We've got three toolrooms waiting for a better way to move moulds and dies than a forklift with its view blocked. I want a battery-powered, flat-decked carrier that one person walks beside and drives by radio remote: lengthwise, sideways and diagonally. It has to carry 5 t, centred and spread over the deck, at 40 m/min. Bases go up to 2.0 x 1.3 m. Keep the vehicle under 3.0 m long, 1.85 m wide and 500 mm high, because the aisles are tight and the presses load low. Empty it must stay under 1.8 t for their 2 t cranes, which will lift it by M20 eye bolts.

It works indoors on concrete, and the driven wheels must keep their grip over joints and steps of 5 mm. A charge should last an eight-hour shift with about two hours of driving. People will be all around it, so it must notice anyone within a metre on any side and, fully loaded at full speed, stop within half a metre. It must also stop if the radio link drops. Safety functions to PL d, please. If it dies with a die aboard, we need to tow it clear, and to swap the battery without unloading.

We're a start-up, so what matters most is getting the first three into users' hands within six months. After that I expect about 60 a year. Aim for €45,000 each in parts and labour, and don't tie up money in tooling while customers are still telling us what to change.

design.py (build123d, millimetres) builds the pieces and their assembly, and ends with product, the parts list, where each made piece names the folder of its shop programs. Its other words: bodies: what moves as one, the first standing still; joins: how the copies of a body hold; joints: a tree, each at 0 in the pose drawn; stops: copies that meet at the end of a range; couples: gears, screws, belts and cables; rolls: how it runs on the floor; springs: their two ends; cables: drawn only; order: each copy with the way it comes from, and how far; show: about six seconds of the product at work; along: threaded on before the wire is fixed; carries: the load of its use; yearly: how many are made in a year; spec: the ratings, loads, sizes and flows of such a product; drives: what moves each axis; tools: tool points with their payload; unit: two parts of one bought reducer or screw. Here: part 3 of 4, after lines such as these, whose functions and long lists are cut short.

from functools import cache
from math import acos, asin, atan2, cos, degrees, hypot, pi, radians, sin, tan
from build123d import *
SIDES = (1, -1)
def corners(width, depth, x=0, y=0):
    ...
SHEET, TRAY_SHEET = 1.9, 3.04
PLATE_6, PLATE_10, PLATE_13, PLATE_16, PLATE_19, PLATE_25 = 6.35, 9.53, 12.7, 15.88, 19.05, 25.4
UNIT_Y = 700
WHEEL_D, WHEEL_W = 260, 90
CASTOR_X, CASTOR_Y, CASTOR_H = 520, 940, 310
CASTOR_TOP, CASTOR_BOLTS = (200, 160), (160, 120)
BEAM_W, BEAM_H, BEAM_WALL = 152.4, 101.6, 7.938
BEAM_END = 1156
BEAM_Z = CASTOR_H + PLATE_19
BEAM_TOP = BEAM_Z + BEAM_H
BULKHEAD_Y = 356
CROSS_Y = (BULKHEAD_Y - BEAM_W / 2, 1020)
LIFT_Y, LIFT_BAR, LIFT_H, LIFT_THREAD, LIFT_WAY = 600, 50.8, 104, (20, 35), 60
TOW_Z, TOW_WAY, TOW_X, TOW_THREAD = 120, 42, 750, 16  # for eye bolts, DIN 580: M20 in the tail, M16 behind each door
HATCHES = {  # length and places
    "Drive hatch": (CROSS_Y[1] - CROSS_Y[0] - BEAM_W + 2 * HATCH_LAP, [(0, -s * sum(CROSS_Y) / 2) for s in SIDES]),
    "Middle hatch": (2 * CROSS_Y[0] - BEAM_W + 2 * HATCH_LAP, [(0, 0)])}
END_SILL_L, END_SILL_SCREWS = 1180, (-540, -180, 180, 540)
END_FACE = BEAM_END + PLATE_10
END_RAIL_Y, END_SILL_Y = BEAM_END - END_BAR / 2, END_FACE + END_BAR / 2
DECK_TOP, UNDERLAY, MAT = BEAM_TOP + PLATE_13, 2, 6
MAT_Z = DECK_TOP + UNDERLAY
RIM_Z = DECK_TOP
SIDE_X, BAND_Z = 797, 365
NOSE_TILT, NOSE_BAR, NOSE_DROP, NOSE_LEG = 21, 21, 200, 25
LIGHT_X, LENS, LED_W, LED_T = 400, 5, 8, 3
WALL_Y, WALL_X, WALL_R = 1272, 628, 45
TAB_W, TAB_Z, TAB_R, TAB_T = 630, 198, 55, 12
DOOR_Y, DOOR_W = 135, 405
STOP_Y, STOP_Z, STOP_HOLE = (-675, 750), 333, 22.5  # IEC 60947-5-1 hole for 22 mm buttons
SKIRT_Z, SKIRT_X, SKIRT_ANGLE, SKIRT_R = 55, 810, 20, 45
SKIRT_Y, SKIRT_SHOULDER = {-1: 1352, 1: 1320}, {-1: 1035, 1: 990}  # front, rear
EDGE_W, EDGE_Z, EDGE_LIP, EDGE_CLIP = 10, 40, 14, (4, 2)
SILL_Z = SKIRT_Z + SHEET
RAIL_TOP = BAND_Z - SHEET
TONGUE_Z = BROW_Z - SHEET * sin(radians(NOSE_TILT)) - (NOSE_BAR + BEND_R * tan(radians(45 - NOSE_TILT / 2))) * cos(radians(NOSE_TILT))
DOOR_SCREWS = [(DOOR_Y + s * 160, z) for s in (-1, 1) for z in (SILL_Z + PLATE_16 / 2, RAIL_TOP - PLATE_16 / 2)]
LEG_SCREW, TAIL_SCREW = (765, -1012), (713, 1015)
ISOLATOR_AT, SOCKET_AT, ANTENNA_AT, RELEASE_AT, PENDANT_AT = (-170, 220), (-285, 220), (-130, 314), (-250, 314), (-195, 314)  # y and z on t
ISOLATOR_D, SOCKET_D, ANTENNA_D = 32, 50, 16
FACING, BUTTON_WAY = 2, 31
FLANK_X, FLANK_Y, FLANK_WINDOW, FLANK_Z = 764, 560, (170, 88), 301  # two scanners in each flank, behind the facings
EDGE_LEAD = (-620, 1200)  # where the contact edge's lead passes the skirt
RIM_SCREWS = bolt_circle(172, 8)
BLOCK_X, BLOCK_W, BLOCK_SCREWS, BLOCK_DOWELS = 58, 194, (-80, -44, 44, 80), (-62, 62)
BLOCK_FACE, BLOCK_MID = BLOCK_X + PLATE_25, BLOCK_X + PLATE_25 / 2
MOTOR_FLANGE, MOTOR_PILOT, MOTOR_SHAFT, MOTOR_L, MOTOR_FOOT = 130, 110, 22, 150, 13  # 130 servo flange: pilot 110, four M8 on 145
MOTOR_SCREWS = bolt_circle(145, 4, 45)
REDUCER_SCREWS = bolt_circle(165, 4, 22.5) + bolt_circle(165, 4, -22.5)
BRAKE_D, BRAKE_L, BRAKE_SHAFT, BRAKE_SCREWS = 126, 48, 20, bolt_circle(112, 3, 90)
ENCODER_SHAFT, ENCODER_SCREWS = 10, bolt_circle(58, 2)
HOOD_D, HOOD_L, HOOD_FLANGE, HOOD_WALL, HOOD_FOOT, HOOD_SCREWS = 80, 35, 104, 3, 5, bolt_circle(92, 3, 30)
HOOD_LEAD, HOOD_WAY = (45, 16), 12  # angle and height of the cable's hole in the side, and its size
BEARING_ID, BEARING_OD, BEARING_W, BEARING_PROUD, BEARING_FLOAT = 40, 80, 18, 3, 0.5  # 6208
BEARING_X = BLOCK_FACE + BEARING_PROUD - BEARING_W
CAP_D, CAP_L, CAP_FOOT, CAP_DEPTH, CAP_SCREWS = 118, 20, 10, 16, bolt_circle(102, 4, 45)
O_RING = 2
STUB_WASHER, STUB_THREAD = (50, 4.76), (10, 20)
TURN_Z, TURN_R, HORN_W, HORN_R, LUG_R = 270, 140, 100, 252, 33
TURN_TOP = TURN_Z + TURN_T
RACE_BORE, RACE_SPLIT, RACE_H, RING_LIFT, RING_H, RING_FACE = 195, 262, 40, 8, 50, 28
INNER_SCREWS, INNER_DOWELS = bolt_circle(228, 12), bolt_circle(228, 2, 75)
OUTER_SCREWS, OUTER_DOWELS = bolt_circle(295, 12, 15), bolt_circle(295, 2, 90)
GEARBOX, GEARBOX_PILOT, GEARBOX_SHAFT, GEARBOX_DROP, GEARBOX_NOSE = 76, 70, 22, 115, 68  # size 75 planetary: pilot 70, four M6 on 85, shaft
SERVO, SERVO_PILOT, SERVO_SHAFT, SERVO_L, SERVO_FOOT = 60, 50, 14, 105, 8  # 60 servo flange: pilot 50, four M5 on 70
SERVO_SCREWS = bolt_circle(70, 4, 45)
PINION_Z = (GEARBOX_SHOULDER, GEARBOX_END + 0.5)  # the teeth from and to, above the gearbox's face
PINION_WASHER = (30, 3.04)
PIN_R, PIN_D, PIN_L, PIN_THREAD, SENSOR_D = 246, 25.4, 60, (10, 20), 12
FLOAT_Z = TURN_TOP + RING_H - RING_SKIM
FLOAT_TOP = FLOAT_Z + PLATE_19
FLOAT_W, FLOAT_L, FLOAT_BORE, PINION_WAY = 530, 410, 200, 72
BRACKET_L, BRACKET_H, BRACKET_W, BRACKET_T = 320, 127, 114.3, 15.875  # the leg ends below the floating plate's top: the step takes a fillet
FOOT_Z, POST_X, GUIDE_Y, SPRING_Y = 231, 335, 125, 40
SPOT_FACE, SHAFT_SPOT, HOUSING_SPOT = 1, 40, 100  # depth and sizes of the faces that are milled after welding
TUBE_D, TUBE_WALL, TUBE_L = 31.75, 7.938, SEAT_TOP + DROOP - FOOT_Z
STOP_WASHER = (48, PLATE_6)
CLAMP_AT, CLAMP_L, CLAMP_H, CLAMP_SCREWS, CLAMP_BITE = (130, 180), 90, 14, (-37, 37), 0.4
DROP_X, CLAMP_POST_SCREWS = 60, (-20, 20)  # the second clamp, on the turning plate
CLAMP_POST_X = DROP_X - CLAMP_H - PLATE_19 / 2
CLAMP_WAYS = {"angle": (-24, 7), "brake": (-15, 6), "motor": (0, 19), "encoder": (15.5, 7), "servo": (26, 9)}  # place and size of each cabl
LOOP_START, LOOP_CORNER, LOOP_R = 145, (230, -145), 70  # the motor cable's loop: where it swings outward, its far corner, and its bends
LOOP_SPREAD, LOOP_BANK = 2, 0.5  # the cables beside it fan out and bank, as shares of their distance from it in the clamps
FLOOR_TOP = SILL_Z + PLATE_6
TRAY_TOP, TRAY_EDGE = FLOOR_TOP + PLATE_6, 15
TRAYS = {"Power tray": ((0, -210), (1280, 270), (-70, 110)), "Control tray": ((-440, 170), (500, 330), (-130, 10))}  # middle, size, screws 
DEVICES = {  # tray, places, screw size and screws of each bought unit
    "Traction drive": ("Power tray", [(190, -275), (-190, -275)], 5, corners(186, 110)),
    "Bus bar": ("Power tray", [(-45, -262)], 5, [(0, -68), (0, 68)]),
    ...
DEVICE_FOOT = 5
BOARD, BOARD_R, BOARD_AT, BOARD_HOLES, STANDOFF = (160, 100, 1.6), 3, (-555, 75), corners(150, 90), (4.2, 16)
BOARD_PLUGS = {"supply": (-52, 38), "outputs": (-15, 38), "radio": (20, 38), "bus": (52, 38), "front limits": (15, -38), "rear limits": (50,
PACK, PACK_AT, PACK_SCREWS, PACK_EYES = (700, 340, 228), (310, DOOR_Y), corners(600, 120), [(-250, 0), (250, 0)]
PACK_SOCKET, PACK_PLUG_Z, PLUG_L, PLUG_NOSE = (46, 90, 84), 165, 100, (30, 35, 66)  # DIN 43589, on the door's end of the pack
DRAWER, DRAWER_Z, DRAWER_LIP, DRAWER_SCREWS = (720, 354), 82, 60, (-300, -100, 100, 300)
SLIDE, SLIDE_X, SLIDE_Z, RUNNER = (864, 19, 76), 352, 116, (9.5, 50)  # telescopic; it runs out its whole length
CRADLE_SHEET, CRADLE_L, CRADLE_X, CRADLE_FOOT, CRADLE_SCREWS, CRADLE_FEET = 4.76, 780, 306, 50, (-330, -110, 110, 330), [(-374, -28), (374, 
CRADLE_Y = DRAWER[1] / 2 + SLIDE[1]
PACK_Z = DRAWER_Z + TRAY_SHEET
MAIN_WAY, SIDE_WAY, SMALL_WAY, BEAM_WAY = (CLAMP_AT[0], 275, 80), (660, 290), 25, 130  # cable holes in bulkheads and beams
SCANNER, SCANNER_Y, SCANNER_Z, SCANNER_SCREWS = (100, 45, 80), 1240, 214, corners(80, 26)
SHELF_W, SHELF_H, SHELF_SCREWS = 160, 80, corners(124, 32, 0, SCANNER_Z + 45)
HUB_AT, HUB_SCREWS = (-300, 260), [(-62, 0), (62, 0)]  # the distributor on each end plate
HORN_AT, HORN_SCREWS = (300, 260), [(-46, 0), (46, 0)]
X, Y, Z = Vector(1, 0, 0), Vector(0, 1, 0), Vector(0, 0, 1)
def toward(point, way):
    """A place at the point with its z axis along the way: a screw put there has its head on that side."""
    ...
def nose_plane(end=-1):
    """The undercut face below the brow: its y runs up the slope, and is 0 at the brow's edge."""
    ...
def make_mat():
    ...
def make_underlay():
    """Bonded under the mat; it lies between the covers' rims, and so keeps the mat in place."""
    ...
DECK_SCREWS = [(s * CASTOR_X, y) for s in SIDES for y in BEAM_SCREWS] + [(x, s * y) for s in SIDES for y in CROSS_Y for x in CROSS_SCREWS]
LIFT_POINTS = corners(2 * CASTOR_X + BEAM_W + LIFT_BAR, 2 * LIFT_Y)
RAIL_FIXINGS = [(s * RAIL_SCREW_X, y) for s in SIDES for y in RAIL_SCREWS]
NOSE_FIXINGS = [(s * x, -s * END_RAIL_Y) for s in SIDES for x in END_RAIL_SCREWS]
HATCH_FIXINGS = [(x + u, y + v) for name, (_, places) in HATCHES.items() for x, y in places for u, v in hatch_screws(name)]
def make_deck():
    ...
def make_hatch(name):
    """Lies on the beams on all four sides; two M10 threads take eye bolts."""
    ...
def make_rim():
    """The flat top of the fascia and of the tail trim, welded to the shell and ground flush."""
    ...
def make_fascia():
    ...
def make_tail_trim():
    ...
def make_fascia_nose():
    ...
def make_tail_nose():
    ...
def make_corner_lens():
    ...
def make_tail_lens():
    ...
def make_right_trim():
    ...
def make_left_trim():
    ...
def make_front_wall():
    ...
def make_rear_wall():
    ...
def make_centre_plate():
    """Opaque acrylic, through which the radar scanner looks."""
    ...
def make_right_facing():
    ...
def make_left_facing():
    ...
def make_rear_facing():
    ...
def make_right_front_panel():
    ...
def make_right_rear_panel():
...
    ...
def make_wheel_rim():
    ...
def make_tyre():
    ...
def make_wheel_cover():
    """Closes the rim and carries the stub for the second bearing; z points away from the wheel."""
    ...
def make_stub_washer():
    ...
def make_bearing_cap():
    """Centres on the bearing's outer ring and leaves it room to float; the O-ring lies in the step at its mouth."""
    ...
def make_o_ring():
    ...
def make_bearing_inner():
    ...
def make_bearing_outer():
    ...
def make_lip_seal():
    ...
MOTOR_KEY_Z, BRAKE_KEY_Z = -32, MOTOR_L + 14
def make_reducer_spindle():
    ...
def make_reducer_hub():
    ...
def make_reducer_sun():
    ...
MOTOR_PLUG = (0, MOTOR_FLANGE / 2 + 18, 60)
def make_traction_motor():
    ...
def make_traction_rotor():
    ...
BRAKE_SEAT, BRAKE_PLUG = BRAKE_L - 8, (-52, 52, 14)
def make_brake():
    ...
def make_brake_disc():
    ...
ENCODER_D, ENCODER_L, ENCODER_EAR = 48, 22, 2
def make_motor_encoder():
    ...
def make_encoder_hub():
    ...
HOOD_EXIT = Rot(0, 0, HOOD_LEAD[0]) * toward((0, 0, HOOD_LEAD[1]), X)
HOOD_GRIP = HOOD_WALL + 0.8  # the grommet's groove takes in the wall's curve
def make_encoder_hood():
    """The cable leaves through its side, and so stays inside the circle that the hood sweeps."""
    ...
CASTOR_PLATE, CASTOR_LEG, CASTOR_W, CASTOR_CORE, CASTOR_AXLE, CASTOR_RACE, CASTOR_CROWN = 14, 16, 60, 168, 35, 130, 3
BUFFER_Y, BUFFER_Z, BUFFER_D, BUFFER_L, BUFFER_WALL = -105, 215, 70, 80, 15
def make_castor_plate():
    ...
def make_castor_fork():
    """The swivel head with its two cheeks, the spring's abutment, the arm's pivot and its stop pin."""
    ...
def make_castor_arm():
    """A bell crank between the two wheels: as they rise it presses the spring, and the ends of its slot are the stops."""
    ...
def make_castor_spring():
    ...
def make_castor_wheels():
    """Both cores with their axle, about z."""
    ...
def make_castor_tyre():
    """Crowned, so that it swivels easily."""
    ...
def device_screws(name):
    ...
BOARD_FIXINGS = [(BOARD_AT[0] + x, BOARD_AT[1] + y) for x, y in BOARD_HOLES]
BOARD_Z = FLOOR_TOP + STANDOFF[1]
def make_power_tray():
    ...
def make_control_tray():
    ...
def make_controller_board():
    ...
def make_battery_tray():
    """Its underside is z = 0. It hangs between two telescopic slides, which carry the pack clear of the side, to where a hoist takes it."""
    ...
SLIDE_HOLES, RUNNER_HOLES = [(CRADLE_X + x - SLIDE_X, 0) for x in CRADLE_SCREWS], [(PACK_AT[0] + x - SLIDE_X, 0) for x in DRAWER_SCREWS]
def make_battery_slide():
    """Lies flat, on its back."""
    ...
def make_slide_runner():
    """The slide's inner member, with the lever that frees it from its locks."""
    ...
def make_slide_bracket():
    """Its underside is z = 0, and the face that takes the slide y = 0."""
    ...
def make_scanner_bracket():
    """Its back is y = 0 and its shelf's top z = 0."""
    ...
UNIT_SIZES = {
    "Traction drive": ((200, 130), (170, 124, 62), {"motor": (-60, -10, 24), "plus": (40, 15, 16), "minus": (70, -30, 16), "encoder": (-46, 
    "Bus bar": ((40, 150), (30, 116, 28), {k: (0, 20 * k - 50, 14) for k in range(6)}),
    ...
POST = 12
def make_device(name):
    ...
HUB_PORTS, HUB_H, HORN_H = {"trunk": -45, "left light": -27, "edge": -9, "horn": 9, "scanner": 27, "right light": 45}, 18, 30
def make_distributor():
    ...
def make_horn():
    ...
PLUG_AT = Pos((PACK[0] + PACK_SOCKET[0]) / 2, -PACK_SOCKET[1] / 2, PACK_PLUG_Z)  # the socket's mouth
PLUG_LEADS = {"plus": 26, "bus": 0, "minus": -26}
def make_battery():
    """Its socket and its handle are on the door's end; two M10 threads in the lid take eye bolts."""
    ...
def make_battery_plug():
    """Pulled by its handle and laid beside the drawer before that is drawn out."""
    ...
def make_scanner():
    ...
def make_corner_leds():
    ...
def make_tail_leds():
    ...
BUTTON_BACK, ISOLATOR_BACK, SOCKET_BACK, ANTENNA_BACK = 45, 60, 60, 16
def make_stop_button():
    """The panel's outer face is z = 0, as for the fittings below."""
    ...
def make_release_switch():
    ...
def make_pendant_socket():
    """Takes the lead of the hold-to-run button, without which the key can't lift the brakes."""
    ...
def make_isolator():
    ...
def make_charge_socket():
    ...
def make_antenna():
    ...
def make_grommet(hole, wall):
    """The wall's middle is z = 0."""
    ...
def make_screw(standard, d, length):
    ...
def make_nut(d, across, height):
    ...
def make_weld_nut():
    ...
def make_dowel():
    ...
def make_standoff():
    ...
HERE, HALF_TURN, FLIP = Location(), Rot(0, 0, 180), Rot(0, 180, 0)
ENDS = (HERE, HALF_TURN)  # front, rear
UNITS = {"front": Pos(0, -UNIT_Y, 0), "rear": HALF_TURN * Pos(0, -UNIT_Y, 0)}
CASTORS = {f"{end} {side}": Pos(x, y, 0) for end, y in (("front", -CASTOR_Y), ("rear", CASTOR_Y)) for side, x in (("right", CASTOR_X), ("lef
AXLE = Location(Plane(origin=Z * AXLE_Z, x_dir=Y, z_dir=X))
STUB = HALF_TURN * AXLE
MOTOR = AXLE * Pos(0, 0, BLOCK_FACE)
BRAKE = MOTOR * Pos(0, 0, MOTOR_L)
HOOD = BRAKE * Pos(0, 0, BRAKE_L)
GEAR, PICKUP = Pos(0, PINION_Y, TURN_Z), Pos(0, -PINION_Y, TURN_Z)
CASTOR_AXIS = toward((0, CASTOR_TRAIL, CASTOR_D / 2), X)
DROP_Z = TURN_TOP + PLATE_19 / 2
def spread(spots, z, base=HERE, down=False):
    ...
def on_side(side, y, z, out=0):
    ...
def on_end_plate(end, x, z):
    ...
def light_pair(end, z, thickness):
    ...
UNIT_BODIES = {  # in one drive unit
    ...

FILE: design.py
    "float": {
        "Floating plate": [Pos(0, 0, FLOAT_Z)],
        "Angle bracket": [turn * Pos(FLOAT_W / 2, 0, FOOT_Z - BRACKET_T) for turn in ENDS],
        "Guide shaft": spread(GUIDES, FOOT_Z - SPOT_FACE),
        "Shaft washer": spread(GUIDES, FOOT_Z - BRACKET_T, down=True),
        "Shaft screw": spread(GUIDES, FOOT_Z - BRACKET_T - STOP_WASHER[1], down=True),
        "Spring": spread(SPRINGS, FOOT_Z),
        "Spacer tube": spread(SPRINGS, FOOT_Z),
        "Stop washer": spread(SPRINGS, FOOT_Z + TUBE_L),
        "Spring bolt": spread(SPRINGS, FOOT_Z + TUBE_L + STOP_WASHER[1]),
        "Outer race": [Pos(0, 0, TURN_TOP)],
        "Outer race screw": spread(OUTER_SCREWS, FLOAT_TOP),
        "Outer race dowel": spread(OUTER_DOWELS, TURN_TOP + RING_H - 12),
        "Stop pin": spread(STOP_PINS, FLOAT_Z),
        "Stop pin screw": spread(STOP_PINS, FLOAT_TOP),
        "Limit switch": spread(SENSORS, SENSOR_Z),
        "Lower switch nut": spread(SENSORS, FLOAT_Z, down=True),
        "Upper switch nut": spread(SENSORS, FLOAT_TOP),
        "Cable clamp": [Location(Plane(origin=(*CLAMP_AT, FLOAT_TOP + CLAMP_H), x_dir=X, z_dir=Y * -s)) for s in SIDES],
        "Clamp plate": [Pos(*CLAMP_AT, FLOAT_TOP + 2 * CLAMP_H)],
        "Clamp screw": spread(CLAMP_FIXINGS, FLOAT_TOP + 2 * CLAMP_H + TRAY_SHEET),
    },
    "fork": {
        "Turning plate": [Pos(0, 0, TURN_TOP)],
        "Motor block": [AXLE * Pos(0, 0, BLOCK_X)],
        "Bearing block": [STUB * Pos(0, 0, BLOCK_X)],
        "Block screw": spread(BLOCK_FIXINGS, TURN_TOP),
        "Block dowel": spread(BLOCK_PINS, TURN_Z - 12),
        "Support screw": spread(SUPPORT_FIXINGS, TURN_TOP),
        "Clamp post": [Pos(CLAMP_POST_X, 0, DROP_Z)],
        "Clamp post screw": spread(CLAMP_POST_FIXINGS, TURN_TOP + PLATE_19),
        "Fork clamp": [Location(Plane(origin=(DROP_X, 0, DROP_Z), x_dir=Y, z_dir=Z * -s)) for s in SIDES],
        "Clamp bar": [Pos(DROP_X + CLAMP_H + PLATE_10 / 2, 0, DROP_Z)],
        "Fork clamp screw": [toward((CLAMP_POST_X - PLATE_19 / 2, y, DROP_Z), -X) for y in CLAMP_SCREWS],
        "Inner race": [Pos(0, 0, TURN_TOP)],
        "Inner race screw": spread(INNER_SCREWS, TURN_TOP + RACE_SEAT),
        "Inner race dowel": spread(INNER_DOWELS, TURN_TOP - 12),
        "Reducer spindle": [AXLE],
        "Reducer screw": spread(REDUCER_SCREWS, 0, MOTOR),
        "Lip seal": [STUB * Pos(0, 0, BLOCK_X + 1)],
        "Bearing outer ring": [STUB * Pos(0, 0, BEARING_X)],
        "Cap O-ring": [STUB * Pos(0, 0, BLOCK_FACE + 0.375 * O_RING)],
        "Bearing cap": [STUB * Pos(0, 0, BLOCK_FACE)],
        "Cap screw": spread(CAP_SCREWS, BLOCK_FACE + CAP_FOOT, STUB),
        "Traction motor": [MOTOR],
        "Motor screw": spread(MOTOR_SCREWS, MOTOR_FOOT, MOTOR),
        "Brake": [BRAKE],
        "Brake screw": spread(BRAKE_SCREWS, BRAKE_SEAT, BRAKE),
        "Motor encoder": [HOOD],
        "Motor encoder screw": spread(ENCODER_SCREWS, ENCODER_EAR, HOOD),
        "Encoder hood": [HOOD],
        "Hood grommet": [HOOD * HOOD_EXIT * Pos(0, 0, (HOOD_D - HOOD_GRIP) / 2)],
        "Hood screw": spread(HOOD_SCREWS, HOOD_FOOT, HOOD),
        "Gearbox case": [GEAR],
        "Gearbox screw": spread(GEARBOX_FIXINGS, TURN_TOP),
        "Steering motor": [GEAR * SERVO_FACE],
        "Steering motor screw": spread(SERVO_SCREWS, SERVO_FOOT, GEAR * SERVO_FACE),
        "Angle encoder": [PICKUP],
        "Angle encoder screw": spread(ANGLE_FIXINGS, TURN_TOP),
    },
    "wheel": {
        "Reducer hub": [AXLE],
        "Wheel rim": [AXLE],
        "Tyre": [AXLE],
        "Wheel cover": [STUB],
        "Rim screw": spread(RIM_SCREWS, WHEEL_W / 2, STUB),
        "Bearing inner ring": [STUB * Pos(0, 0, BEARING_X)],
        "Stub washer": [STUB * Pos(0, 0, BEARING_X + BEARING_W)],
        "Stub screw": [STUB * Pos(0, 0, BEARING_X + BEARING_W + STUB_WASHER[1])],
    },
    "rotor": {
        "Traction rotor": [MOTOR],
        "Motor key": [MOTOR * key_place(MOTOR_SHAFT, MOTOR_KEY_Z)],
        "Brake key": [MOTOR * key_place(BRAKE_SHAFT, BRAKE_KEY_Z)],
        "Reducer sun": [AXLE],
        "Brake disc": [BRAKE],
        "Encoder hub": [HOOD],
        "Reducer collar screw": [AXLE * collar_place("Reducer collar screw")],
        "Encoder collar screw": [HOOD * collar_place("Encoder collar screw")],
    },
    "pinion": {
        "Gearbox output": [GEAR],
        "Pinion key": [GEAR * key_place(GEARBOX_SHAFT, PINION_KEY_Z)],
        "Steering pinion": [GEAR],
        "Pinion washer": [GEAR * Pos(0, 0, PINION_Z[1])],
        "Pinion screw": [GEAR * Pos(0, 0, PINION_Z[1] + PINION_WASHER[1])],
    },
    "servo": {"Steering rotor": [GEAR * SERVO_FACE], "Gearbox input": [GEAR * SERVO_FACE], "Gearbox collar screw": [GEAR * SERVO_FACE * collar_place("Gearbox collar screw")]},
    "pickup": {"Angle shaft": [PICKUP], "Encoder pinion": [PICKUP], "Set screw": [PICKUP * toward((FLAT + 10, 0, PICKUP_SCREW_Z), X)]},
}
CASTOR_BODIES = {
    "frame": {"Castor pad": [Pos(0, 0, CASTOR_H)], "Castor plate": [HERE], "Castor screw": spread(corners(*CASTOR_BOLTS), CASTOR_H - CASTOR_PLATE, down=True)},
    "fork": {"Castor fork": [HERE], "Castor spring": [toward((0, BUFFER_Y, BUFFER_Z), Y)]},
    "arm": {"Castor arm": [HERE]},
    "wheels": {"Castor wheels": [CASTOR_AXIS], "Castor tyre": [CASTOR_AXIS * Pos(0, 0, s * (CASTOR_LEG + 4 + CASTOR_W) / 2) for s in SIDES]},
}
FEET = [(s * x, y) for x, y in (LEG_SCREW, TAIL_SCREW) for s in SIDES]
BULKHEADS = [end * Location(Plane.XZ.offset(BULKHEAD_Y + PLATE_10 / 2)) for end in ENDS]
END_PLATES = [Location(Plane.XZ.offset(s * (BEAM_END + PLATE_10 / 2))) for s in SIDES]
SHELVES = [end * HALF_TURN * Pos(0, END_FACE, SCANNER_Z) for end in ENDS]
BUTTONS = [(s, y) for s in SIDES for y in STOP_Y]
SLIDES = [Location(Plane(origin=(SLIDE_X, DOOR_Y + s * CRADLE_Y, SLIDE_Z), x_dir=X, z_dir=Y * -s)) for s in SIDES]

AT = {
    "Main beam": [turn * Pos(-CASTOR_X, 0, BEAM_TOP) for turn in ENDS[::-1]],
    "Cross member": [end * Pos(0, -y, BEAM_TOP) * Rot(0, 0, 90) for y in CROSS_Y for end in ENDS],
    "Bulkhead": BULKHEADS,
    "End plate": END_PLATES,
    "Floor": [Pos(0, 0, FLOOR_TOP)],
    "Side rail": [Pos(0, 0, z) * turn for z in (SILL_Z + PLATE_16 / 2, RAIL_TOP - PLATE_16 / 2) for turn in (HERE, FLIP)],

    "End rail": [end * Pos(0, -END_RAIL_Y, TONGUE_Z - SHEET - BRACKET_T / 2) for end in ENDS],
    "End sill": [end * Pos(0, -END_SILL_Y, SILL_Z + BRACKET_T / 2) for end in ENDS],
    "Lifting block": spread(LIFT_POINTS, DECK_TOP),
    "Tow block": [on_end_plate(1, 0, TOW_Z) * Pos(0, 0, LIFT_H)],
    "Deck": [Pos(0, 0, DECK_TOP)],
    "Deck screw": spread(DECK_SCREWS, DECK_TOP),
    **{name: spread(places, DECK_TOP) for name, (_, places) in HATCHES.items()},
    "Hatch screw": spread(HATCH_FIXINGS, DECK_TOP),
    "Underlay": [Pos(0, 0, DECK_TOP)],
    "Mat": [Pos(0, 0, MAT_Z)],
    "Fascia rim": [Pos(0, 0, RIM_Z)],
    "Tail rim": [HALF_TURN * Pos(0, 0, RIM_Z)],
    "Corner lens": light_pair(HERE, SHEET, LENS),
    "Tail lens": light_pair(HALF_TURN, SHEET, LENS),
    "Corner LED strip": light_pair(HERE, SHEET - LED_T, LED_T),
    "Tail LED strip": light_pair(HALF_TURN, SHEET - LED_T, LED_T),
    "Nose screw": spread(NOSE_FIXINGS, TONGUE_Z + SHEET),
    "Trim screw": spread(RAIL_FIXINGS, BAND_Z + SHEET),
    "Foot nut": spread(FEET, SILL_Z),
    "Foot screw": spread(FEET, SKIRT_Z - PLATE_6, down=True),
    "Centre plate": [end * Pos(0, -WALL_Y, TAB_Z) * Rot(90, 0, 0) for end in ENDS],
    "Right facing": [Pos(SIDE_X, 0, 0)],
    "Left facing": [Pos(-SIDE_X - FACING, 0, 0)],
    "Rear facing": [Pos(SIDE_X, 0, 0), Pos(-SIDE_X - FACING, 0, 0)],
    "Door": [Pos(0, DOOR_Y, 0) * turn for turn in ENDS],
    "Door screw": [on_side(s, y, z) for s in SIDES for y, z in DOOR_SCREWS],
    "Side skirt": [Pos(0, 0, SKIRT_Z - PLATE_6 / 2) * turn for turn in (HERE, FLIP)],
    "Skirt screw": spread(RAIL_FIXINGS + [(x, s * END_SILL_Y) for s in SIDES for x in END_SILL_SCREWS], SKIRT_Z - PLATE_6, down=True),
    "Stop button": [on_side(s, y, STOP_Z) for s, y in BUTTONS],
    "Button nut": [on_side(s, y, STOP_Z, -SHEET) * FLIP for s, y in BUTTONS],
    "Release switch": [on_side(-1, *RELEASE_AT)],
    "Release nut": [on_side(-1, *RELEASE_AT, -SHEET) * FLIP],
    "Pendant socket": [on_side(-1, *PENDANT_AT)],
    "Pendant nut": [on_side(-1, *PENDANT_AT, -SHEET) * FLIP],
    "Isolator": [on_side(-1, *ISOLATOR_AT)],
    "Charge socket": [on_side(-1, *SOCKET_AT)],
    "Antenna": [on_side(-1, *ANTENNA_AT)],
    "Tray screw": spread(TRAY_SCREWS, TRAY_TOP),
    **{name: [Pos(*middle, TRAY_TOP)] for name, (middle, _, _) in TRAYS.items()},
    **{name: [Pos(x, y, TRAY_TOP) * (HALF_TURN if name == "Traction drive" and x < 0 else HERE) for x, y in places] for name, (_, places, _, _) in DEVICES.items()},
    **{f"{name} screw": spread([spot for device in DEVICES if DEVICES[device][0] == name for spot in device_screws(device)], TRAY_TOP + DEVICE_FOOT) for name in TRAYS},
    "Controller board": [Pos(*BOARD_AT, BOARD_Z)],
    "Standoff": spread(BOARD_FIXINGS, FLOOR_TOP),
    "Board screw": spread(BOARD_FIXINGS, BOARD_Z + BOARD[2]),
    "Battery": [Pos(*PACK_AT, PACK_Z)],
    "Battery plug": [Pos(*PACK_AT, PACK_Z) * PLUG_AT],
    "Battery tray": [Pos(*PACK_AT, DRAWER_Z)],
    "Battery screw": spread(PACK_SCREWS, DRAWER_Z, Pos(*PACK_AT, 0), down=True),
    "Battery slide": SLIDES,
    "Slide runner": SLIDES,
    "Slide bracket": [Pos(CRADLE_X, DOOR_Y, FLOOR_TOP) * turn * Pos(0, CRADLE_Y, 0) for turn in ENDS],
    "Slide bracket screw": spread(CRADLE_FIXINGS, FLOOR_TOP + CRADLE_SHEET),
    "Slide screw": [at for slide in SLIDES for at in spread(SLIDE_HOLES, -CRADLE_SHEET, slide, down=True)],
    "Battery tray screw": [at for slide in SLIDES for at in spread(RUNNER_HOLES, SLIDE[1] + TRAY_SHEET, slide)],
    "Flank scanner": [Pos(s * FLANK_X, end * FLANK_Y, RAIL_TOP - PLATE_16) * Rot(0, 0, 90) * FLIP for s in SIDES for end in SIDES],
    "Flank scanner screw": spread([(s * x, y) for s in SIDES for x, y in FLANK_FIXINGS], RAIL_TOP),
    "Scanner bracket": SHELVES,
    "Scanner": [shelf * Pos(0, SCANNER_Y - END_FACE, 0) for shelf in SHELVES],
    "Scanner screw": [at for shelf in SHELVES for at in spread(SCANNER_SCREWS, -TRAY_SHEET, shelf * Pos(0, SCANNER_Y - END_FACE, 0), down=True)],
    "Bracket screw": [on_end_plate(-s, x, z) * Pos(0, 0, TRAY_SHEET) for s in SIDES for x, z in SHELF_SCREWS],
    "Distributor": [on_end_plate(-s, *HUB_AT) for s in SIDES],
    "Horn": [on_end_plate(-s, *HORN_AT) for s in SIDES],
    "End plate screw": [on_end_plate(-s, x, z) * Pos(0, 0, DEVICE_FOOT) for s in SIDES for x, z in END_FIXINGS[5]],
    "Main grommet": [at * Pos(*MAIN_WAY[:2], 0) for at in BULKHEADS],
    "Plate grommet": [at * Pos(s * SIDE_WAY[0], SIDE_WAY[1], 0) for at in BULKHEADS for s in SIDES] + [at * Pos(-CASTOR_X, BEAM_Z + BEAM_H / 2, 0) for at in END_PLATES],
    "Beam grommet": [Pos(-CASTOR_X, BEAM_WAY, BEAM_Z + BEAM_WALL / 2)],
    "Skirt grommet": [Pos(EDGE_LEAD[0], -s * EDGE_LEAD[1], SKIRT_Z - PLATE_6 / 2) for s in SIDES],
    **{name: [unit * at for unit in UNITS.values() for at in places] for body in UNIT_BODIES.values() for name, places in body.items()},
    **{name: [castor * at for castor in CASTORS.values() for at in places] for body in CASTOR_BODIES.values() for name, places in body.items()},
}

SCREWS = {  # standard, thread, length; all screws of the drive units, castors, deck and battery go in with medium threadlocker
    "Deck screw": ("ISO10642", 8, 25), "Castor screw": ("ISO4762", 12, 30), "Housing screw": ("ISO4762", 8, 30), "Shaft screw": ("ISO4762", 12, 25),
    "Spring bolt": ("ISO4762", 12, 180), "Outer race screw": ("ISO4762", 10, 35), "Stop pin screw": ("ISO4762", 10, 35), "Clamp screw": ("ISO4762", 6, 40),
    "Block screw": ("ISO10642", 10, 35), "Inner race screw": ("ISO4762", 10, 45), "Reducer screw": ("ISO4762", 10, 40), "Cap screw": ("ISO4762", 6, 20),
    "Motor screw": ("ISO4762", 8, 25), "Brake screw": ("ISO4762", 6, 50), "Motor encoder screw": ("ISO4762", 3, 8), "Hood screw": ("ISO4762", 4, 12),
    "Gearbox screw": ("ISO7380", 6, 30), "Steering motor screw": ("ISO4762", 5, 20), "Angle encoder screw": ("ISO7380", 4, 25), "Rim screw": ("ISO4762", 8, 70),
    "Stub screw": ("ISO7380", 10, 20), "Pinion screw": ("ISO7380", 8, 16), "Set screw": ("ISO4026", 5, 10), "Nose screw": ("ISO7380", 8, 16),
    "Trim screw": ("ISO7380", 8, 16), "Foot screw": ("ISO7380", 8, 16), "Door screw": ("ISO7380", 6, 10), "Skirt screw": ("ISO7380", 8, 20),
    "Tray screw": ("ISO4762", 6, 14), "Power tray screw": ("ISO4762", 5, 10), "Control tray screw": ("ISO4762", 5, 10), "Board screw": ("ISO4762", 3, 6),
    "Battery screw": ("ISO7380", 8, 16), "Slide screw": ("ISO7380", 6, 12), "Battery tray screw": ("ISO7380", 6, 10), "Scanner screw": ("ISO4762", 5, 10),
    "Bracket screw": ("ISO4762", 6, 12), "End plate screw": ("ISO4762", 5, 12), "Hatch screw": ("ISO10642", 8, 25),
    "Support screw": ("ISO4762", 10, 35), "Clamp post screw": ("ISO4762", 6, 30), "Fork clamp screw": ("ISO4762", 6, 55),
    "Slide bracket screw": ("ISO7380", 8, 12), "Flank scanner screw": ("ISO10642", 5, 25),
    "Encoder collar screw": ("ISO4762", 3, 10), "Gearbox collar screw": ("ISO4762", 5, 12), "Reducer collar screw": ("ISO4762", 5, 16),
}
PANEL_NUTS = {"Button nut": (22, 26, 5), "Release nut": (22, 26, 5), "Pendant nut": (22, 26, 5), "Isolator nut": (ISOLATOR_D, 41, 6), "Socket nut": (SOCKET_D, 60, 8), "Antenna nut": (ANTENNA_D, 22, 5)}  # thread, across flats, height

if __name__ == "__main__":
    assembly = Compound(children=[
        *[at * make_main_beam() for at in AT["Main beam"]],  # Main beam
        *[at * make_cross_member() for at in AT["Cross member"]],  # Cross member
        *[at * make_bulkhead() for at in AT["Bulkhead"]],  # Bulkhead
        *[at * make_end_plate() for at in AT["End plate"]],  # End plate
        *[at * make_floor() for at in AT["Floor"]],  # Floor
        *[at * make_side_rail() for at in AT["Side rail"]],  # Side rail
        *[at * make_end_rail() for at in AT["End rail"]],  # End rail
        *[at * make_end_sill() for at in AT["End sill"]],  # End sill
        *[at * make_lifting_block() for at in AT["Lifting block"]],  # Lifting block
        *[at * make_lifting_block() for at in AT["Tow block"]],  # Tow block
        *[at * make_deck() for at in AT["Deck"]],  # Deck
        *[at * make_screw(*SCREWS["Deck screw"]) for at in AT["Deck screw"]],  # Deck screw
        *[at * make_hatch("Drive hatch") for at in AT["Drive hatch"]],  # Drive hatch
        *[at * make_hatch("Middle hatch") for at in AT["Middle hatch"]],  # Middle hatch
        *[at * make_screw(*SCREWS["Hatch screw"]) for at in AT["Hatch screw"]],  # Hatch screw
        *[at * make_underlay() for at in AT["Underlay"]],  # Underlay
        *[at * make_mat() for at in AT["Mat"]],  # Mat
        HERE * make_fascia(),  # Fascia-1
        HERE * make_fascia_nose(),  # Fascia nose-1
        HERE * make_tail_trim(),  # Tail trim-1
        HALF_TURN * make_tail_nose(),  # Tail nose-1
        HERE * make_right_trim(),  # Right trim-1
        HERE * make_left_trim(),  # Left trim-1
        HERE * make_front_wall(),  # Front wall-1
        HERE * make_rear_wall(),  # Rear wall-1
        HERE * make_right_front_panel(),  # Right front panel-1
        HERE * make_right_rear_panel(),  # Right rear panel-1
        HERE * make_left_front_panel(),  # Left front panel-1
        HERE * make_left_rear_panel(),  # Left rear panel-1
        HERE * make_front_skirt(),  # Front skirt-1
        HALF_TURN * make_rear_skirt(),  # Rear skirt-1
        *[at * make_rim() for at in AT["Fascia rim"]],  # Fascia rim
        *[at * make_rim() for at in AT["Tail rim"]],  # Tail rim
        *[at * make_corner_lens() for at in AT["Corner lens"]],  # Corner lens
        *[at * make_tail_lens() for at in AT["Tail lens"]],  # Tail lens
        *[at * make_corner_leds() for at in AT["Corner LED strip"]],  # Corner LED strip
        *[at * make_tail_leds() for at in AT["Tail LED strip"]],  # Tail LED strip
        *[at * make_screw(*SCREWS["Nose screw"]) for at in AT["Nose screw"]],  # Nose screw
        *[at * make_screw(*SCREWS["Trim screw"]) for at in AT["Trim screw"]],  # Trim screw
        *[at * make_weld_nut() for at in AT["Foot nut"]],  # Foot nut
        *[at * make_screw(*SCREWS["Foot screw"]) for at in AT["Foot screw"]],  # Foot screw
        *[at * make_centre_plate() for at in AT["Centre plate"]],  # Centre plate
        *[at * make_right_facing() for at in AT["Right facing"]],  # Right facing
        *[at * make_left_facing() for at in AT["Left facing"]],  # Left facing
        *[at * make_rear_facing() for at in AT["Rear facing"]],  # Rear facing
        *[at * make_door() for at in AT["Door"]],  # Door
        *[at * make_screw(*SCREWS["Door screw"]) for at in AT["Door screw"]],  # Door screw
        *[at * make_side_skirt() for at in AT["Side skirt"]],  # Side skirt
        *[at * make_screw(*SCREWS["Skirt screw"]) for at in AT["Skirt screw"]],  # Skirt screw
        HERE * make_contact_edge(-1),  # Front contact edge-1
        HALF_TURN * make_contact_edge(1),  # Rear contact edge-1
        *[at * make_stop_button() for at in AT["Stop button"]],  # Stop button
        *[at * make_nut(*PANEL_NUTS["Button nut"]) for at in AT["Button nut"]],  # Button nut
        *[at * make_release_switch() for at in AT["Release switch"]],  # Release switch
        *[at * make_nut(*PANEL_NUTS["Release nut"]) for at in AT["Release nut"]],  # Release nut
        *[at * make_pendant_socket() for at in AT["Pendant socket"]],  # Pendant socket
        *[at * make_nut(*PANEL_NUTS["Pendant nut"]) for at in AT["Pendant nut"]],  # Pendant nut
        *[at * make_isolator() for at in AT["Isolator"]],  # Isolator
        *[at * make_charge_socket() for at in AT["Charge socket"]],  # Charge socket
        *[at * make_antenna() for at in AT["Antenna"]],  # Antenna
        on_side(-1, *ISOLATOR_AT) * make_nut(*PANEL_NUTS["Isolator nut"]),  # Isolator nut-1
        on_side(-1, *SOCKET_AT, -SHEET) * FLIP * make_nut(*PANEL_NUTS["Socket nut"]),  # Socket nut-1
        on_side(-1, *ANTENNA_AT, -SHEET) * FLIP * make_nut(*PANEL_NUTS["Antenna nut"]),  # Antenna nut-1
        *[at * make_screw(*SCREWS["Tray screw"]) for at in AT["Tray screw"]],  # Tray screw
        *[at * make_power_tray() for at in AT["Power tray"]],  # Power tray
        *[at * make_control_tray() for at in AT["Control tray"]],  # Control tray
        *[at * make_device("Traction drive") for at in AT["Traction drive"]],  # Traction drive
        *[at * make_device("Bus bar") for at in AT["Bus bar"]],  # Bus bar
        *[at * make_device("Drive fuse block") for at in AT["Drive fuse block"]],  # Drive fuse block
        *[at * make_device("Service fuse block") for at in AT["Service fuse block"]],  # Service fuse block
        *[at * make_device("Buffer battery") for at in AT["Buffer battery"]],  # Buffer battery
        *[at * make_device("Main fuse") for at in AT["Main fuse"]],  # Main fuse
        *[at * make_device("Contactor") for at in AT["Contactor"]],  # Contactor
        *[at * make_device("Precharge resistor") for at in AT["Precharge resistor"]],  # Precharge resistor
        *[at * make_device("Converter") for at in AT["Converter"]],  # Converter
        *[at * make_device("Steering drive") for at in AT["Steering drive"]],  # Steering drive
        *[at * make_device("Safety controller") for at in AT["Safety controller"]],  # Safety controller
        *[at * make_device("Radio receiver") for at in AT["Radio receiver"]],  # Radio receiver
        *[at * make_device("Terminal block") for at in AT["Terminal block"]],  # Terminal block
        *[at * make_screw(*SCREWS["Power tray screw"]) for at in AT["Power tray screw"]],  # Power tray screw
        *[at * make_screw(*SCREWS["Control tray screw"]) for at in AT["Control tray screw"]],  # Control tray screw
        *[at * make_controller_board() for at in AT["Controller board"]],  # Controller board
        *[at * make_standoff() for at in AT["Standoff"]],  # Standoff
        *[at * make_screw(*SCREWS["Board screw"]) for at in AT["Board screw"]],  # Board screw
        *[at * make_battery() for at in AT["Battery"]],  # Battery
        *[at * make_battery_plug() for at in AT["Battery plug"]],  # Battery plug
        *[at * make_battery_tray() for at in AT["Battery tray"]],  # Battery tray
        *[at * make_screw(*SCREWS["Battery screw"]) for at in AT["Battery screw"]],  # Battery screw
        *[at * make_battery_slide() for at in AT["Battery slide"]],  # Battery slide
        *[at * make_slide_runner() for at in AT["Slide runner"]],  # Slide runner
        *[at * make_slide_bracket() for at in AT["Slide bracket"]],  # Slide bracket
        *[at * make_screw(*SCREWS["Slide bracket screw"]) for at in AT["Slide bracket screw"]],  # Slide bracket screw
        *[at * make_screw(*SCREWS["Slide screw"]) for at in AT["Slide screw"]],  # Slide screw
        *[at * make_screw(*SCREWS["Battery tray screw"]) for at in AT["Battery tray screw"]],  # Battery tray screw
        *[at * make_scanner_bracket() for at in AT["Scanner bracket"]],  # Scanner bracket
        *[at * make_scanner() for at in AT["Scanner"]],  # Scanner
        *[at * make_screw(*SCREWS["Scanner screw"]) for at in AT["Scanner screw"]],  # Scanner screw
        *[at * make_scanner() for at in AT["Flank scanner"]],  # Flank scanner
        *[at * make_screw(*SCREWS["Flank scanner screw"]) for at in AT["Flank scanner screw"]],  # Flank scanner screw
        *[at * make_screw(*SCREWS["Bracket screw"]) for at in AT["Bracket screw"]],  # Bracket screw
        *[at * make_distributor() for at in AT["Distributor"]],  # Distributor
        *[at * make_horn() for at in AT["Horn"]],  # Horn
        *[at * make_screw(*SCREWS["End plate screw"]) for at in AT["End plate screw"]],  # End plate screw
        *[at * make_grommet(MAIN_WAY[2], PLATE_10) for at in AT["Main grommet"]],  # Main grommet
        *[at * make_grommet(SMALL_WAY, PLATE_10) for at in AT["Plate grommet"]],  # Plate grommet
        *[at * make_grommet(SMALL_WAY, BEAM_WALL) for at in AT["Beam grommet"]],  # Beam grommet
        *[at * make_grommet(SMALL_WAY, PLATE_6) for at in AT["Skirt grommet"]],  # Skirt grommet
        *[at * make_spring_seat() for at in AT["Spring seat"]],  # Spring seat
        *[at * make_guide_housing() for at in AT["Guide housing"]],  # Guide housing
        *[at * make_guide_bush() for at in AT["Lower bush"]],  # Lower bush
        *[at * make_guide_bush() for at in AT["Upper bush"]],  # Upper bush
        *[at * make_wiper() for at in AT["Lower wiper"]],  # Lower wiper
        *[at * make_wiper() for at in AT["Upper wiper"]],  # Upper wiper
        *[at * make_screw(*SCREWS["Housing screw"]) for at in AT["Housing screw"]],  # Housing screw
        *[at * make_floating_plate() for at in AT["Floating plate"]],  # Floating plate
        *[at * make_angle_bracket() for at in AT["Angle bracket"]],  # Angle bracket
        *[at * make_guide_shaft() for at in AT["Guide shaft"]],  # Guide shaft
        *[at * make_stop_washer() for at in AT["Shaft washer"]],  # Shaft washer
        *[at * make_screw(*SCREWS["Shaft screw"]) for at in AT["Shaft screw"]],  # Shaft screw
        *[at * make_spring() for at in AT["Spring"]],  # Spring
        *[at * make_spacer_tube() for at in AT["Spacer tube"]],  # Spacer tube
        *[at * make_stop_washer() for at in AT["Stop washer"]],  # Stop washer
        *[at * make_screw(*SCREWS["Spring bolt"]) for at in AT["Spring bolt"]],  # Spring bolt
        *[at * make_outer_race() for at in AT["Outer race"]],  # Outer race
        *[at * make_screw(*SCREWS["Outer race screw"]) for at in AT["Outer race screw"]],  # Outer race screw
        *[at * make_dowel() for at in AT["Outer race dowel"]],  # Outer race dowel
        *[at * make_stop_pin() for at in AT["Stop pin"]],  # Stop pin
        *[at * make_screw(*SCREWS["Stop pin screw"]) for at in AT["Stop pin screw"]],  # Stop pin screw
        *[at * make_limit_switch() for at in AT["Limit switch"]],  # Limit switch
        *[at * make_nut(SENSOR_D, 18, 6) for at in AT["Lower switch nut"]],  # Lower switch nut
        *[at * make_nut(SENSOR_D, 18, 6) for at in AT["Upper switch nut"]],  # Upper switch nut
        *[at * make_cable_clamp() for at in AT["Cable clamp"]],  # Cable clamp
        *[at * make_clamp_plate() for at in AT["Clamp plate"]],  # Clamp plate
        *[at * make_screw(*SCREWS["Clamp screw"]) for at in AT["Clamp screw"]],  # Clamp screw
        *[at * make_turning_plate() for at in AT["Turning plate"]],  # Turning plate
        *[at * make_motor_block() for at in AT["Motor block"]],  # Motor block
        *[at * make_bearing_block() for at in AT["Bearing block"]],  # Bearing block
        *[at * make_screw(*SCREWS["Block screw"]) for at in AT["Block screw"]],  # Block screw
        *[at * make_dowel() for at in AT["Block dowel"]],  # Block dowel
        *[at * make_screw(*SCREWS["Support screw"]) for at in AT["Support screw"]],  # Support screw
        *[at * make_clamp_post() for at in AT["Clamp post"]],  # Clamp post
        *[at * make_screw(*SCREWS["Clamp post screw"]) for at in AT["Clamp post screw"]],  # Clamp post screw
        *[at * make_cable_clamp() for at in AT["Fork clamp"]],  # Fork clamp
        *[at * make_clamp_bar() for at in AT["Clamp bar"]],  # Clamp bar
        *[at * make_screw(*SCREWS["Fork clamp screw"]) for at in AT["Fork clamp screw"]],  # Fork clamp screw
        *[at * make_inner_race() for at in AT["Inner race"]],  # Inner race
        *[at * make_screw(*SCREWS["Inner race screw"]) for at in AT["Inner race screw"]],  # Inner race screw
        *[at * make_dowel() for at in AT["Inner race dowel"]],  # Inner race dowel
        *[at * make_reducer_spindle() for at in AT["Reducer spindle"]],  # Reducer spindle
        *[at * make_screw(*SCREWS["Reducer screw"]) for at in AT["Reducer screw"]],  # Reducer screw
        *[at * make_lip_seal() for at in AT["Lip seal"]],  # Lip seal
        *[at * make_bearing_outer() for at in AT["Bearing outer ring"]],  # Bearing outer ring
        *[at * make_o_ring() for at in AT["Cap O-ring"]],  # Cap O-ring
        *[at * make_bearing_cap() for at in AT["Bearing cap"]],  # Bearing cap
        *[at * make_screw(*SCREWS["Cap screw"]) for at in AT["Cap screw"]],  # Cap screw
        *[at * make_traction_motor() for at in AT["Traction motor"]],  # Traction motor
        *[at * make_screw(*SCREWS["Motor screw"]) for at in AT["Motor screw"]],  # Motor screw
        *[at * make_brake() for at in AT["Brake"]],  # Brake
        *[at * make_screw(*SCREWS["Brake screw"]) for at in AT["Brake screw"]],  # Brake screw
        *[at * make_motor_encoder() for at in AT["Motor encoder"]],  # Motor encoder
        *[at * make_screw(*SCREWS["Motor encoder screw"]) for at in AT["Motor encoder screw"]],  # Motor encoder screw
        *[at * make_encoder_hood() for at in AT["Encoder hood"]],  # Encoder hood
        *[at * make_grommet(HOOD_WAY, HOOD_GRIP) for at in AT["Hood grommet"]],  # Hood grommet
        *[at * make_screw(*SCREWS["Hood screw"]) for at in AT["Hood screw"]],  # Hood screw
        *[at * make_gearbox_case() for at in AT["Gearbox case"]],  # Gearbox case
        *[at * make_screw(*SCREWS["Gearbox screw"]) for at in AT["Gearbox screw"]],  # Gearbox screw
        *[at * make_steering_motor() for at in AT["Steering motor"]],  # Steering motor
        *[at * make_screw(*SCREWS["Steering motor screw"]) for at in AT["Steering motor screw"]],  # Steering motor screw
        *[at * make_angle_encoder() for at in AT["Angle encoder"]],  # Angle encoder
        *[at * make_screw(*SCREWS["Angle encoder screw"]) for at in AT["Angle encoder screw"]],  # Angle encoder screw
        *[at * make_reducer_hub() for at in AT["Reducer hub"]],  # Reducer hub
        *[at * make_wheel_rim() for at in AT["Wheel rim"]],  # Wheel rim
        *[at * make_tyre() for at in AT["Tyre"]],  # Tyre
        *[at * make_wheel_cover() for at in AT["Wheel cover"]],  # Wheel cover
        *[at * make_screw(*SCREWS["Rim screw"]) for at in AT["Rim screw"]],  # Rim screw
        *[at * make_bearing_inner() for at in AT["Bearing inner ring"]],  # Bearing inner ring
        *[at * make_stub_washer() for at in AT["Stub washer"]],  # Stub washer
        *[at * make_screw(*SCREWS["Stub screw"]) for at in AT["Stub screw"]],  # Stub screw
        *[at * make_traction_rotor() for at in AT["Traction rotor"]],  # Traction rotor
        *[at * make_key(32) for at in AT["Motor key"]],  # Motor key
        *[at * make_key(18) for at in AT["Brake key"]],  # Brake key
        *[at * make_reducer_sun() for at in AT["Reducer sun"]],  # Reducer sun
        *[at * make_brake_disc() for at in AT["Brake disc"]],  # Brake disc
        *[at * make_encoder_hub() for at in AT["Encoder hub"]],  # Encoder hub
        *[at * make_screw(*SCREWS["Reducer collar screw"]) for at in AT["Reducer collar screw"]],  # Reducer collar screw
        *[at * make_screw(*SCREWS["Encoder collar screw"]) for at in AT["Encoder collar screw"]],  # Encoder collar screw
        *[at * make_screw(*SCREWS["Gearbox collar screw"]) for at in AT["Gearbox collar screw"]],  # Gearbox collar screw
        *[at * make_gearbox_output() for at in AT["Gearbox output"]],  # Gearbox output
        *[at * make_key(32) for at in AT["Pinion key"]],  # Pinion key
        *[at * make_steering_pinion() for at in AT["Steering pinion"]],  # Steering pinion
        *[at * make_pinion_washer() for at in AT["Pinion washer"]],  # Pinion washer
        *[at * make_screw(*SCREWS["Pinion screw"]) for at in AT["Pinion screw"]],  # Pinion screw
        *[at * make_steering_rotor() for at in AT["Steering rotor"]],  # Steering rotor
        *[at * make_gearbox_input() for at in AT["Gearbox input"]],  # Gearbox input
        *[at * make_angle_shaft() for at in AT["Angle shaft"]],  # Angle shaft
        *[at * make_encoder_pinion() for at in AT["Encoder pinion"]],  # Encoder pinion
        *[at * make_screw(*SCREWS["Set screw"]) for at in AT["Set screw"]],  # Set screw
        *[at * make_castor_pad() for at in AT["Castor pad"]],  # Castor pad
        *[at * make_castor_plate() for at in AT["Castor plate"]],  # Castor plate
        *[at * make_screw(*SCREWS["Castor screw"]) for at in AT["Castor screw"]],  # Castor screw
        *[at * make_castor_fork() for at in AT["Castor fork"]],  # Castor fork
        *[at * make_castor_arm() for at in AT["Castor arm"]],  # Castor arm
        *[at * make_castor_spring() for at in AT["Castor spring"]],  # Castor spring
        *[at * make_castor_wheels() for at in AT["Castor wheels"]],  # Castor wheels
        *[at * make_castor_tyre() for at in AT["Castor tyre"]],  # Castor tyre
    ])


# ================================================================ cables
def run(body, d, *way, base=HERE, radii=None):
    """Points and headings along straight lengths from corner to corner, joined by bends of those radii or of about four diameters."""
    way = [(base * Pos(p)).position for p in way]
    legs = [b - a for a, b in zip(way, way[1:])]
    turns = [0, *[tan(radians(a.get_angle(b)) / 2) for a, b in zip(legs, legs[1:])], 0]
    points = [(way[0], legs[0])]
    for k in range(1, len(legs)):
        r = min(radii[k - 1] if radii else 4.2 * d, *[0.98 * legs[n].length / (turns[n] + turns[n + 1]) for n in (k - 1, k)])
        before, after = way[k] - legs[k - 1].normalized() * r * turns[k], way[k] + legs[k].normalized() * r * turns[k]
        points += [(before, legs[k - 1])] * ((before - points[-1][0]).length > d) + [(after, legs[k])]
    points = points[:len(points) - ((way[-1] - points[-1][0]).length < d)] + [(way[-1], legs[-1])]
    return [[body, [round(v, 1) for v in p], [round(v, 3) for v in heading.normalized()]] for p, heading in points]


def cable(d, colour, *runs):
    return {"d": d, "finish": f"{colour} rubber", "through": [point for part in runs for point in part]}


def lead(d, colour, *way):
    return cable(d, colour, run("frame", d, *way))


def post(name, key, copy=0):
    """The top of a terminal, or the foot of a socket on the controller board."""
    if name == "Controller board":
        return (AT[name][0] * Pos(*BOARD_PLUGS[key], BOARD[2])).position
    _, body, posts = UNIT_SIZES[name]
    return (AT[name][copy] * Pos(*posts[key][:2], body[2] + POST)).position


def above(point, z):
    return (point.X, point.Y, z)


def hop(d, colour, a, b, z, *via):
    """From one terminal up to the height z, across, and down to the other."""
    return lead(d, colour, a, above(a, z), *[(x, y, z) for x, y in via], above(b, z), b)


def plug_lead(key):
    """Where a lead leaves the battery plug."""
    return (AT["Battery plug"][0] * Pos(0, -PLUG_L, PLUG_LEADS[key])).position

def unit_cables(k, end, unit):
    """From the drives through the bulkhead to the clamp, in a loose loop over the floating plate, and down through the slewing ring to the fork's clamp."""
    way_x, way_z, wall, clamp_z, loop_z = *MAIN_WAY[:2], UNIT_Y - BULKHEAD_Y, FLOAT_TOP + CLAMP_H, FLOAT_TOP + 31
    plug, brake, hood, servo, angle = ((at * Pos(p)).position for at, p in ((MOTOR, MOTOR_PLUG), (BRAKE, BRAKE_PLUG), (HOOD * HOOD_EXIT, (0, 0, ENCODER_D / 2)), (GEAR * SERVO_FACE, SERVO_PLUG), (PICKUP, ANGLE_PLUG)))
    beside = (HOOD * HOOD_EXIT * Pos(0, 0, BRAKE_D / 2 + 11)).position
    below = {
        "motor": lambda y: [(DROP_X, y, plug.Z), plug],
        "brake": lambda y: [(DROP_X, y, 238), (112, y, 238), (170, brake.Y, brake.Z), brake],
        "encoder": lambda y: [(DROP_X, y, 238), (112, y, 238), (170, beside.Y, beside.Z), beside, hood],
        "servo": lambda y: [(DROP_X, y, 250), (servo.X, y, 250), (servo.X, 130, servo.Z), servo],
        "angle": lambda y: [(DROP_X, y, 250), (125, y, 250), (125, angle.Y, angle.Z), angle],
    }

    def near(x, y, z):
        return (unit * Pos(x, y, z)).position

    cables = []
    for name, (o, d) in CLAMP_WAYS.items():
        x = way_x + o
        if name in ("servo", "angle"):
            start, z = post("Steering drive", name, k), 252 if name == "servo" else (258, 232)[k]
            inside = [start, above(start, z), *[(start.X, -100 - o / 2, z), near(x, UNIT_Y - 100 - o / 2, z)][k:], near(x, wall + 110, way_z)]
            if k:
                inside[2] = (-x, start.Y, z)
        else:
            start = post("Traction drive", name, k)
            inside = [start, above(start, way_z)]
        fan, level = LOOP_SPREAD * o, loop_z + LOOP_BANK * o
        drop = (DROP_X, o, loop_z - LOOP_R)
        loop = [(x, CLAMP_AT[1] + 14, clamp_z), (x, LOOP_START, clamp_z), (LOOP_CORNER[0] + fan, LOOP_CORNER[1] - o, level), (DROP_X - fan, LOOP_CORNER[1] - o, level), (DROP_X, o, level), drop]
        cables.append(cable(d, "orange" if name in ("motor", "servo") else "green", run("frame", d, *inside, near(x, wall - 12, way_z)),
                            # the loop hangs free between the two clamps and winds up as the fork steers; its points ride on the floating plate
                            run(f"{end} float", d, *loop, base=unit, radii=(LOOP_R - o, LOOP_R + o, LOOP_R + o, LOOP_R + LOOP_BANK * o))[:-1],
                            run(f"{end} fork", d, drop, *below[name](o), base=unit)))
    for side, (x, y) in zip(SIDES, SENSORS):  # each limit switch has its own lead, on the side away from the loop; both end in one plug
        board, lane, z = post("Controller board", f"{end} limits") + X * 3 * side, way_x + 4 * side, (222, 215)[k] + 3 * side
        inside = [(board.X, -12, z), (-175, -12, z), (-175, 110, 298 + 3 * side), (-lane, 190, 298)] if k else [(board.X, -72, z), (lane, -72, z), (lane, -250, 298)]
        across = [(-165, 150, loop_z + 12), (-165, -200, loop_z), (x, -200, loop_z)] if side > 0 else [(-215, 160, loop_z + 12), (-215, -110, loop_z)]
        cables.append(cable(5, "black", run("frame", 5, board, above(board, z), *inside, near(lane, wall - 12, 298)),
                            run(f"{end} float", 5, (lane, 205, loop_z + 5), (lane, across[0][1], loop_z + 12), *across, (x, y, loop_z), (x, y, SENSOR_Z + SENSOR_L), base=unit)))
    return cables


def end_cables(k, end):
    """The trunk inside the left main beam, and the leads from its distributor."""
    beam_z, out, y = BEAM_Z + BEAM_H / 2, end * (END_FACE + HUB_H + POST + 22), BEAM_WAY + 5 * end
    port = {name: Vector(HUB_AT[0] + x, end * (END_FACE + HUB_H + POST), HUB_AT[1]) for name, x in HUB_PORTS.items()}
    start, light = post("Terminal block", 2 + 2 * k), nose_plane(end).from_local_coords((0, -NOSE_BAR / 2, SHEET - LED_T))

    def branch(name, z, *way):
        return lead(5, "black", port[name], (port[name].X, out, port[name].Z), (port[name].X, out, z), *way)

    return [
        lead(9, "grey", start, above(start, 200), (-CASTOR_X, y, 280), (-CASTOR_X, y, beam_z), (-CASTOR_X, out + 12 * end, beam_z), (-CASTOR_X, out + 12 * end, HUB_AT[1]),
             (port["trunk"].X, out + 12 * end, HUB_AT[1]), port["trunk"]),
        *[branch(name, 310, (x, out, 310), (x, out, light.Z), (x, light.Y, light.Z)) for name, x in (("left light", -LIGHT_X - 30), ("right light", LIGHT_X + 30))],
        branch("edge", 80, (EDGE_LEAD[0] + 25, out, 80), (EDGE_LEAD[0], end * (EDGE_LEAD[1] - 6), 80), (EDGE_LEAD[0], end * (EDGE_LEAD[1] - 6), EDGE_Z + 3),
               (EDGE_LEAD[0], end * (SKIRT_Y[end] - EDGE_LIP), EDGE_Z + 3)),
        branch("horn", 324, (HORN_AT[0], end * (END_FACE + 18), 324), (HORN_AT[0], end * (END_FACE + 18), HORN_AT[1] + 36)),
        lead(5, "black", port["scanner"], (port["scanner"].X, end * SCANNER_Y, HUB_AT[1]), (-SCANNER[0] / 2, end * SCANNER_Y, HUB_AT[1])),
    ]


def side_cables():
    """Stop buttons and flank scanners, through the small grommets in the bulkheads; those of the right side pass in front of the drawer and behind it."""
    (x, z), back, scanner_x = SIDE_WAY, SIDE_X - BUTTON_BACK, FLANK_X - SCANNER[1] / 2
    cables = []
    for k, (side, end) in enumerate(((-1, 1), (1, 1), (-1, -1), (1, -1))):
        button = STOP_Y[end > 0]
        for kind, d, colour, o in (("stop", 6, "yellow", 4), ("scanner", 5, "black", -4)):
            start, lane, level = post("Safety controller", f"{kind} {k}"), side * (x - o), z - o
            goal = [(button - end * 120, level), (button, STOP_Z)] if kind == "stop" else [(end * FLANK_Y, level)]
            if side < 0:
                turn = start.Y if end > 0 else 10 - 2 * o
                inside = [above(start, level), *[(start.X, turn, level)] * (end < 0), (lane, turn, level)]
            else:
                turn = (318 if end > 0 else -90) - end * o
                inside = [above(start, 321), *[(start.X, turn, 321)] * (end < 0), (x - 160, turn, 321), (x - 80, turn, level), (lane, turn, level)]
            cables.append(lead(d, colour, start, *inside, *[(lane, *spot) for spot in goal], (side * (back if kind == "stop" else scanner_x), *goal[-1])))
    return cables


def panel_cables():
    """Antenna, brake release and the charge socket's pilot contact."""
    back, (ry, rz), (sy, sz), (py, pz) = BUTTON_BACK - SIDE_X, RELEASE_AT, SOCKET_AT, PENDANT_AT
    aerial, key, pilot, buffer = post("Radio receiver", "aerial"), post("Safety controller", "release"), post("Safety controller", "pilot"), post("Buffer battery", "out")
    brakes = [post("Traction drive", "release", k) for k in (0, 1)]
    return [
        lead(5, "black", aerial, above(aerial, ANTENNA_AT[1]), (-690, aerial.Y, ANTENNA_AT[1]), (-690, *ANTENNA_AT), (ANTENNA_BACK - SIDE_X, *ANTENNA_AT)),
        lead(5, "yellow", key, above(key, rz + 3), (key.X, ry + 4, rz + 3), (back, ry + 4, rz + 3)),
        lead(5, "yellow", pilot, above(pilot, 308), (pilot.X, sy, 308), (-560, sy, sz + 13), (SOCKET_BACK - SIDE_X, sy, sz + 13)),
        lead(5, "blue", buffer, above(buffer, 265), (buffer.X, py + 4, 265), (-620, py + 4, pz - 4), (back, py + 4, pz - 4)),
        lead(5, "blue", (back, py - 4, pz - 4), (back + 30, py - 4, pz - 4), (back + 30, ry + 4, rz - 4), (back, ry + 4, rz - 4)),
        lead(5, "blue", (back, ry - 4, rz + 3), above(brakes[0], rz + 3), brakes[0]),
        lead(5, "blue", (back, ry - 4, rz - 4), (-620, ry - 4, rz - 4), above(brakes[1], 240), brakes[1]),
        hop(6, "grey", post("Terminal block", 1), post("Buffer battery", "24 V"), 240),
    ]


def supply_cables():
    minus = [post("Bus bar", n) for n in range(6)]
    fuse, service, plus = ({key: post(name, key) for key in UNIT_SIZES[name][2]} for name in ("Main fuse", "Service fuse block", "Drive fuse block"))
    first, second, charge = ({key: post("Contactor", key, k) for key in UNIT_SIZES["Contactor"][2]} for k in range(3))
    (iy, iz), (sy, sz), back = ISOLATOR_AT, SOCKET_AT, ISOLATOR_BACK - SIDE_X
    return [
        *[lead(12, colour, plug, (plug.X, goal.Y, plug.Z), above(goal, plug.Z), goal) for colour, plug, goal in (("red", plug_lead("plus"), fuse["in"]), ("black", plug_lead("minus"), minus[5]))],
        lead(12, "red", fuse["out"], above(fuse["out"], 296), (-540, iy + 15, 296), (-660, iy + 15, iz + 15), (back, iy + 15, iz + 15)),
        lead(12, "red", (back, iy - 15, iz - 12), (-600, iy - 15, iz - 12), above(service["in"], iz - 12), service["in"]),
        hop(12, "red", service["through"], first["in"], 196),
        hop(12, "red", first["out"], second["in"], 196),
        hop(12, "red", second["out"], plus["in"], 196),
        hop(10, "red", service["charge"], charge["out"], 182),
        lead(10, "red", (SOCKET_BACK - SIDE_X, sy + 9, sz), (-600, sy + 9, sz), above(charge["in"], sz), charge["in"]),
        lead(10, "black", (SOCKET_BACK - SIDE_X, sy - 9, sz), (-560, sy - 9, sz), (-330, -340, sz), (-110, -340, sz), above(minus[0], sz), minus[0]),
        *[hop(10, colour, start, post("Traction drive", key, k), z, via) for colour, start, key, k, z, via in (
            ("red", plus["traction 0"], "plus", 0, 198, (130, -258)), ("black", minus[1], "minus", 0, 216, (130, -304)),
            ("red", plus["traction 1"], "plus", 1, 244, (-110, -290)), ("black", minus[2], "minus", 1, 200, (-130, -243)))],
        *[hop(5, colour, start, post("Steering drive", key, k), z + 6 * k, (start.X - 30, -186), (-205, -186), (-205, -40), (-225, post("Steering drive", key, k).Y - 25 + 3 * k))
          for k in (0, 1) for colour, start, key, z in (("red", plus[f"steering {k}"], "plus", 158), ("black", minus[4 - k], "minus", 170))],
        hop(4, "red", second["tap in"], post("Precharge resistor", "in"), 176, (-34, -143), (-34, -88), (90, -88)),
        hop(4, "red", second["tap out"], post("Precharge resistor", "out"), 166),
        hop(5, "red", service["converter"], post("Converter", "plus"), 186, (-230, -80), (160, -80)),
        hop(5, "black", minus[0], post("Converter", "minus"), 146, (-12, -312), (-12, -180), (150, -180)),
        hop(8, "grey", post("Converter", "24 V"), post("Terminal block", 6), 200, (260, -62), (-440, -62)),
        *[hop(5, "blue", post("Safety controller", f"coil {k}"), contactor["coil"], z, *via)
          for k, (contactor, z, via) in enumerate(((first, 190, [(-328, 215), (-328, -105)]), (second, 238, [(-285, 215), (-285, -92), (-40, -92)]), (charge, 272, [(-335, -130), (-470, -205)])))],
    ]


def control_cables():
    chain = [("Safety controller", 0, "out"), ("Steering drive", 1, "bus out"), ("Steering drive", 0, "bus out"), ("Traction drive", 1, "bus out"), ("Traction drive", 0, "bus out")]
    last, plug = post("Traction drive", "bus out", 0), plug_lead("bus")
    return [
        hop(6, "grey", post("Terminal block", 0), post("Controller board", "supply"), 170),
        hop(6, "grey", post("Terminal block", 3), post("Controller board", "outputs"), 170),
        hop(8, "grey", post("Terminal block", 5), post("Safety controller", "in"), 210, (-470, 280)),
        hop(6, "yellow", post("Radio receiver", "stop"), post("Safety controller", "radio"), 190),
        hop(6, "violet", post("Radio receiver", "bus"), post("Controller board", "radio"), 224),
        hop(6, "violet", post("Controller board", "bus"), post("Safety controller", "bus"), 225, (-450, 270)),
        *[hop(7, "violet", post(a, key, k), post(b, "bus in", n), z) for (a, k, key), (b, n, _), z in zip(chain, chain[1:], (205, 175, 232, 252))],
        lead(7, "violet", last, above(last, plug.Z), (plug.X, last.Y, plug.Z), plug),
    ]


# ================================================================ product
def copies(name, k=0, parts=1):
    """The copies of a piece, or the k-th of so many like shares of them."""
    count = len(AT.get(name, [HERE])) // parts
    return [f"{name}-{k * count + n + 1}" for n in range(count)]
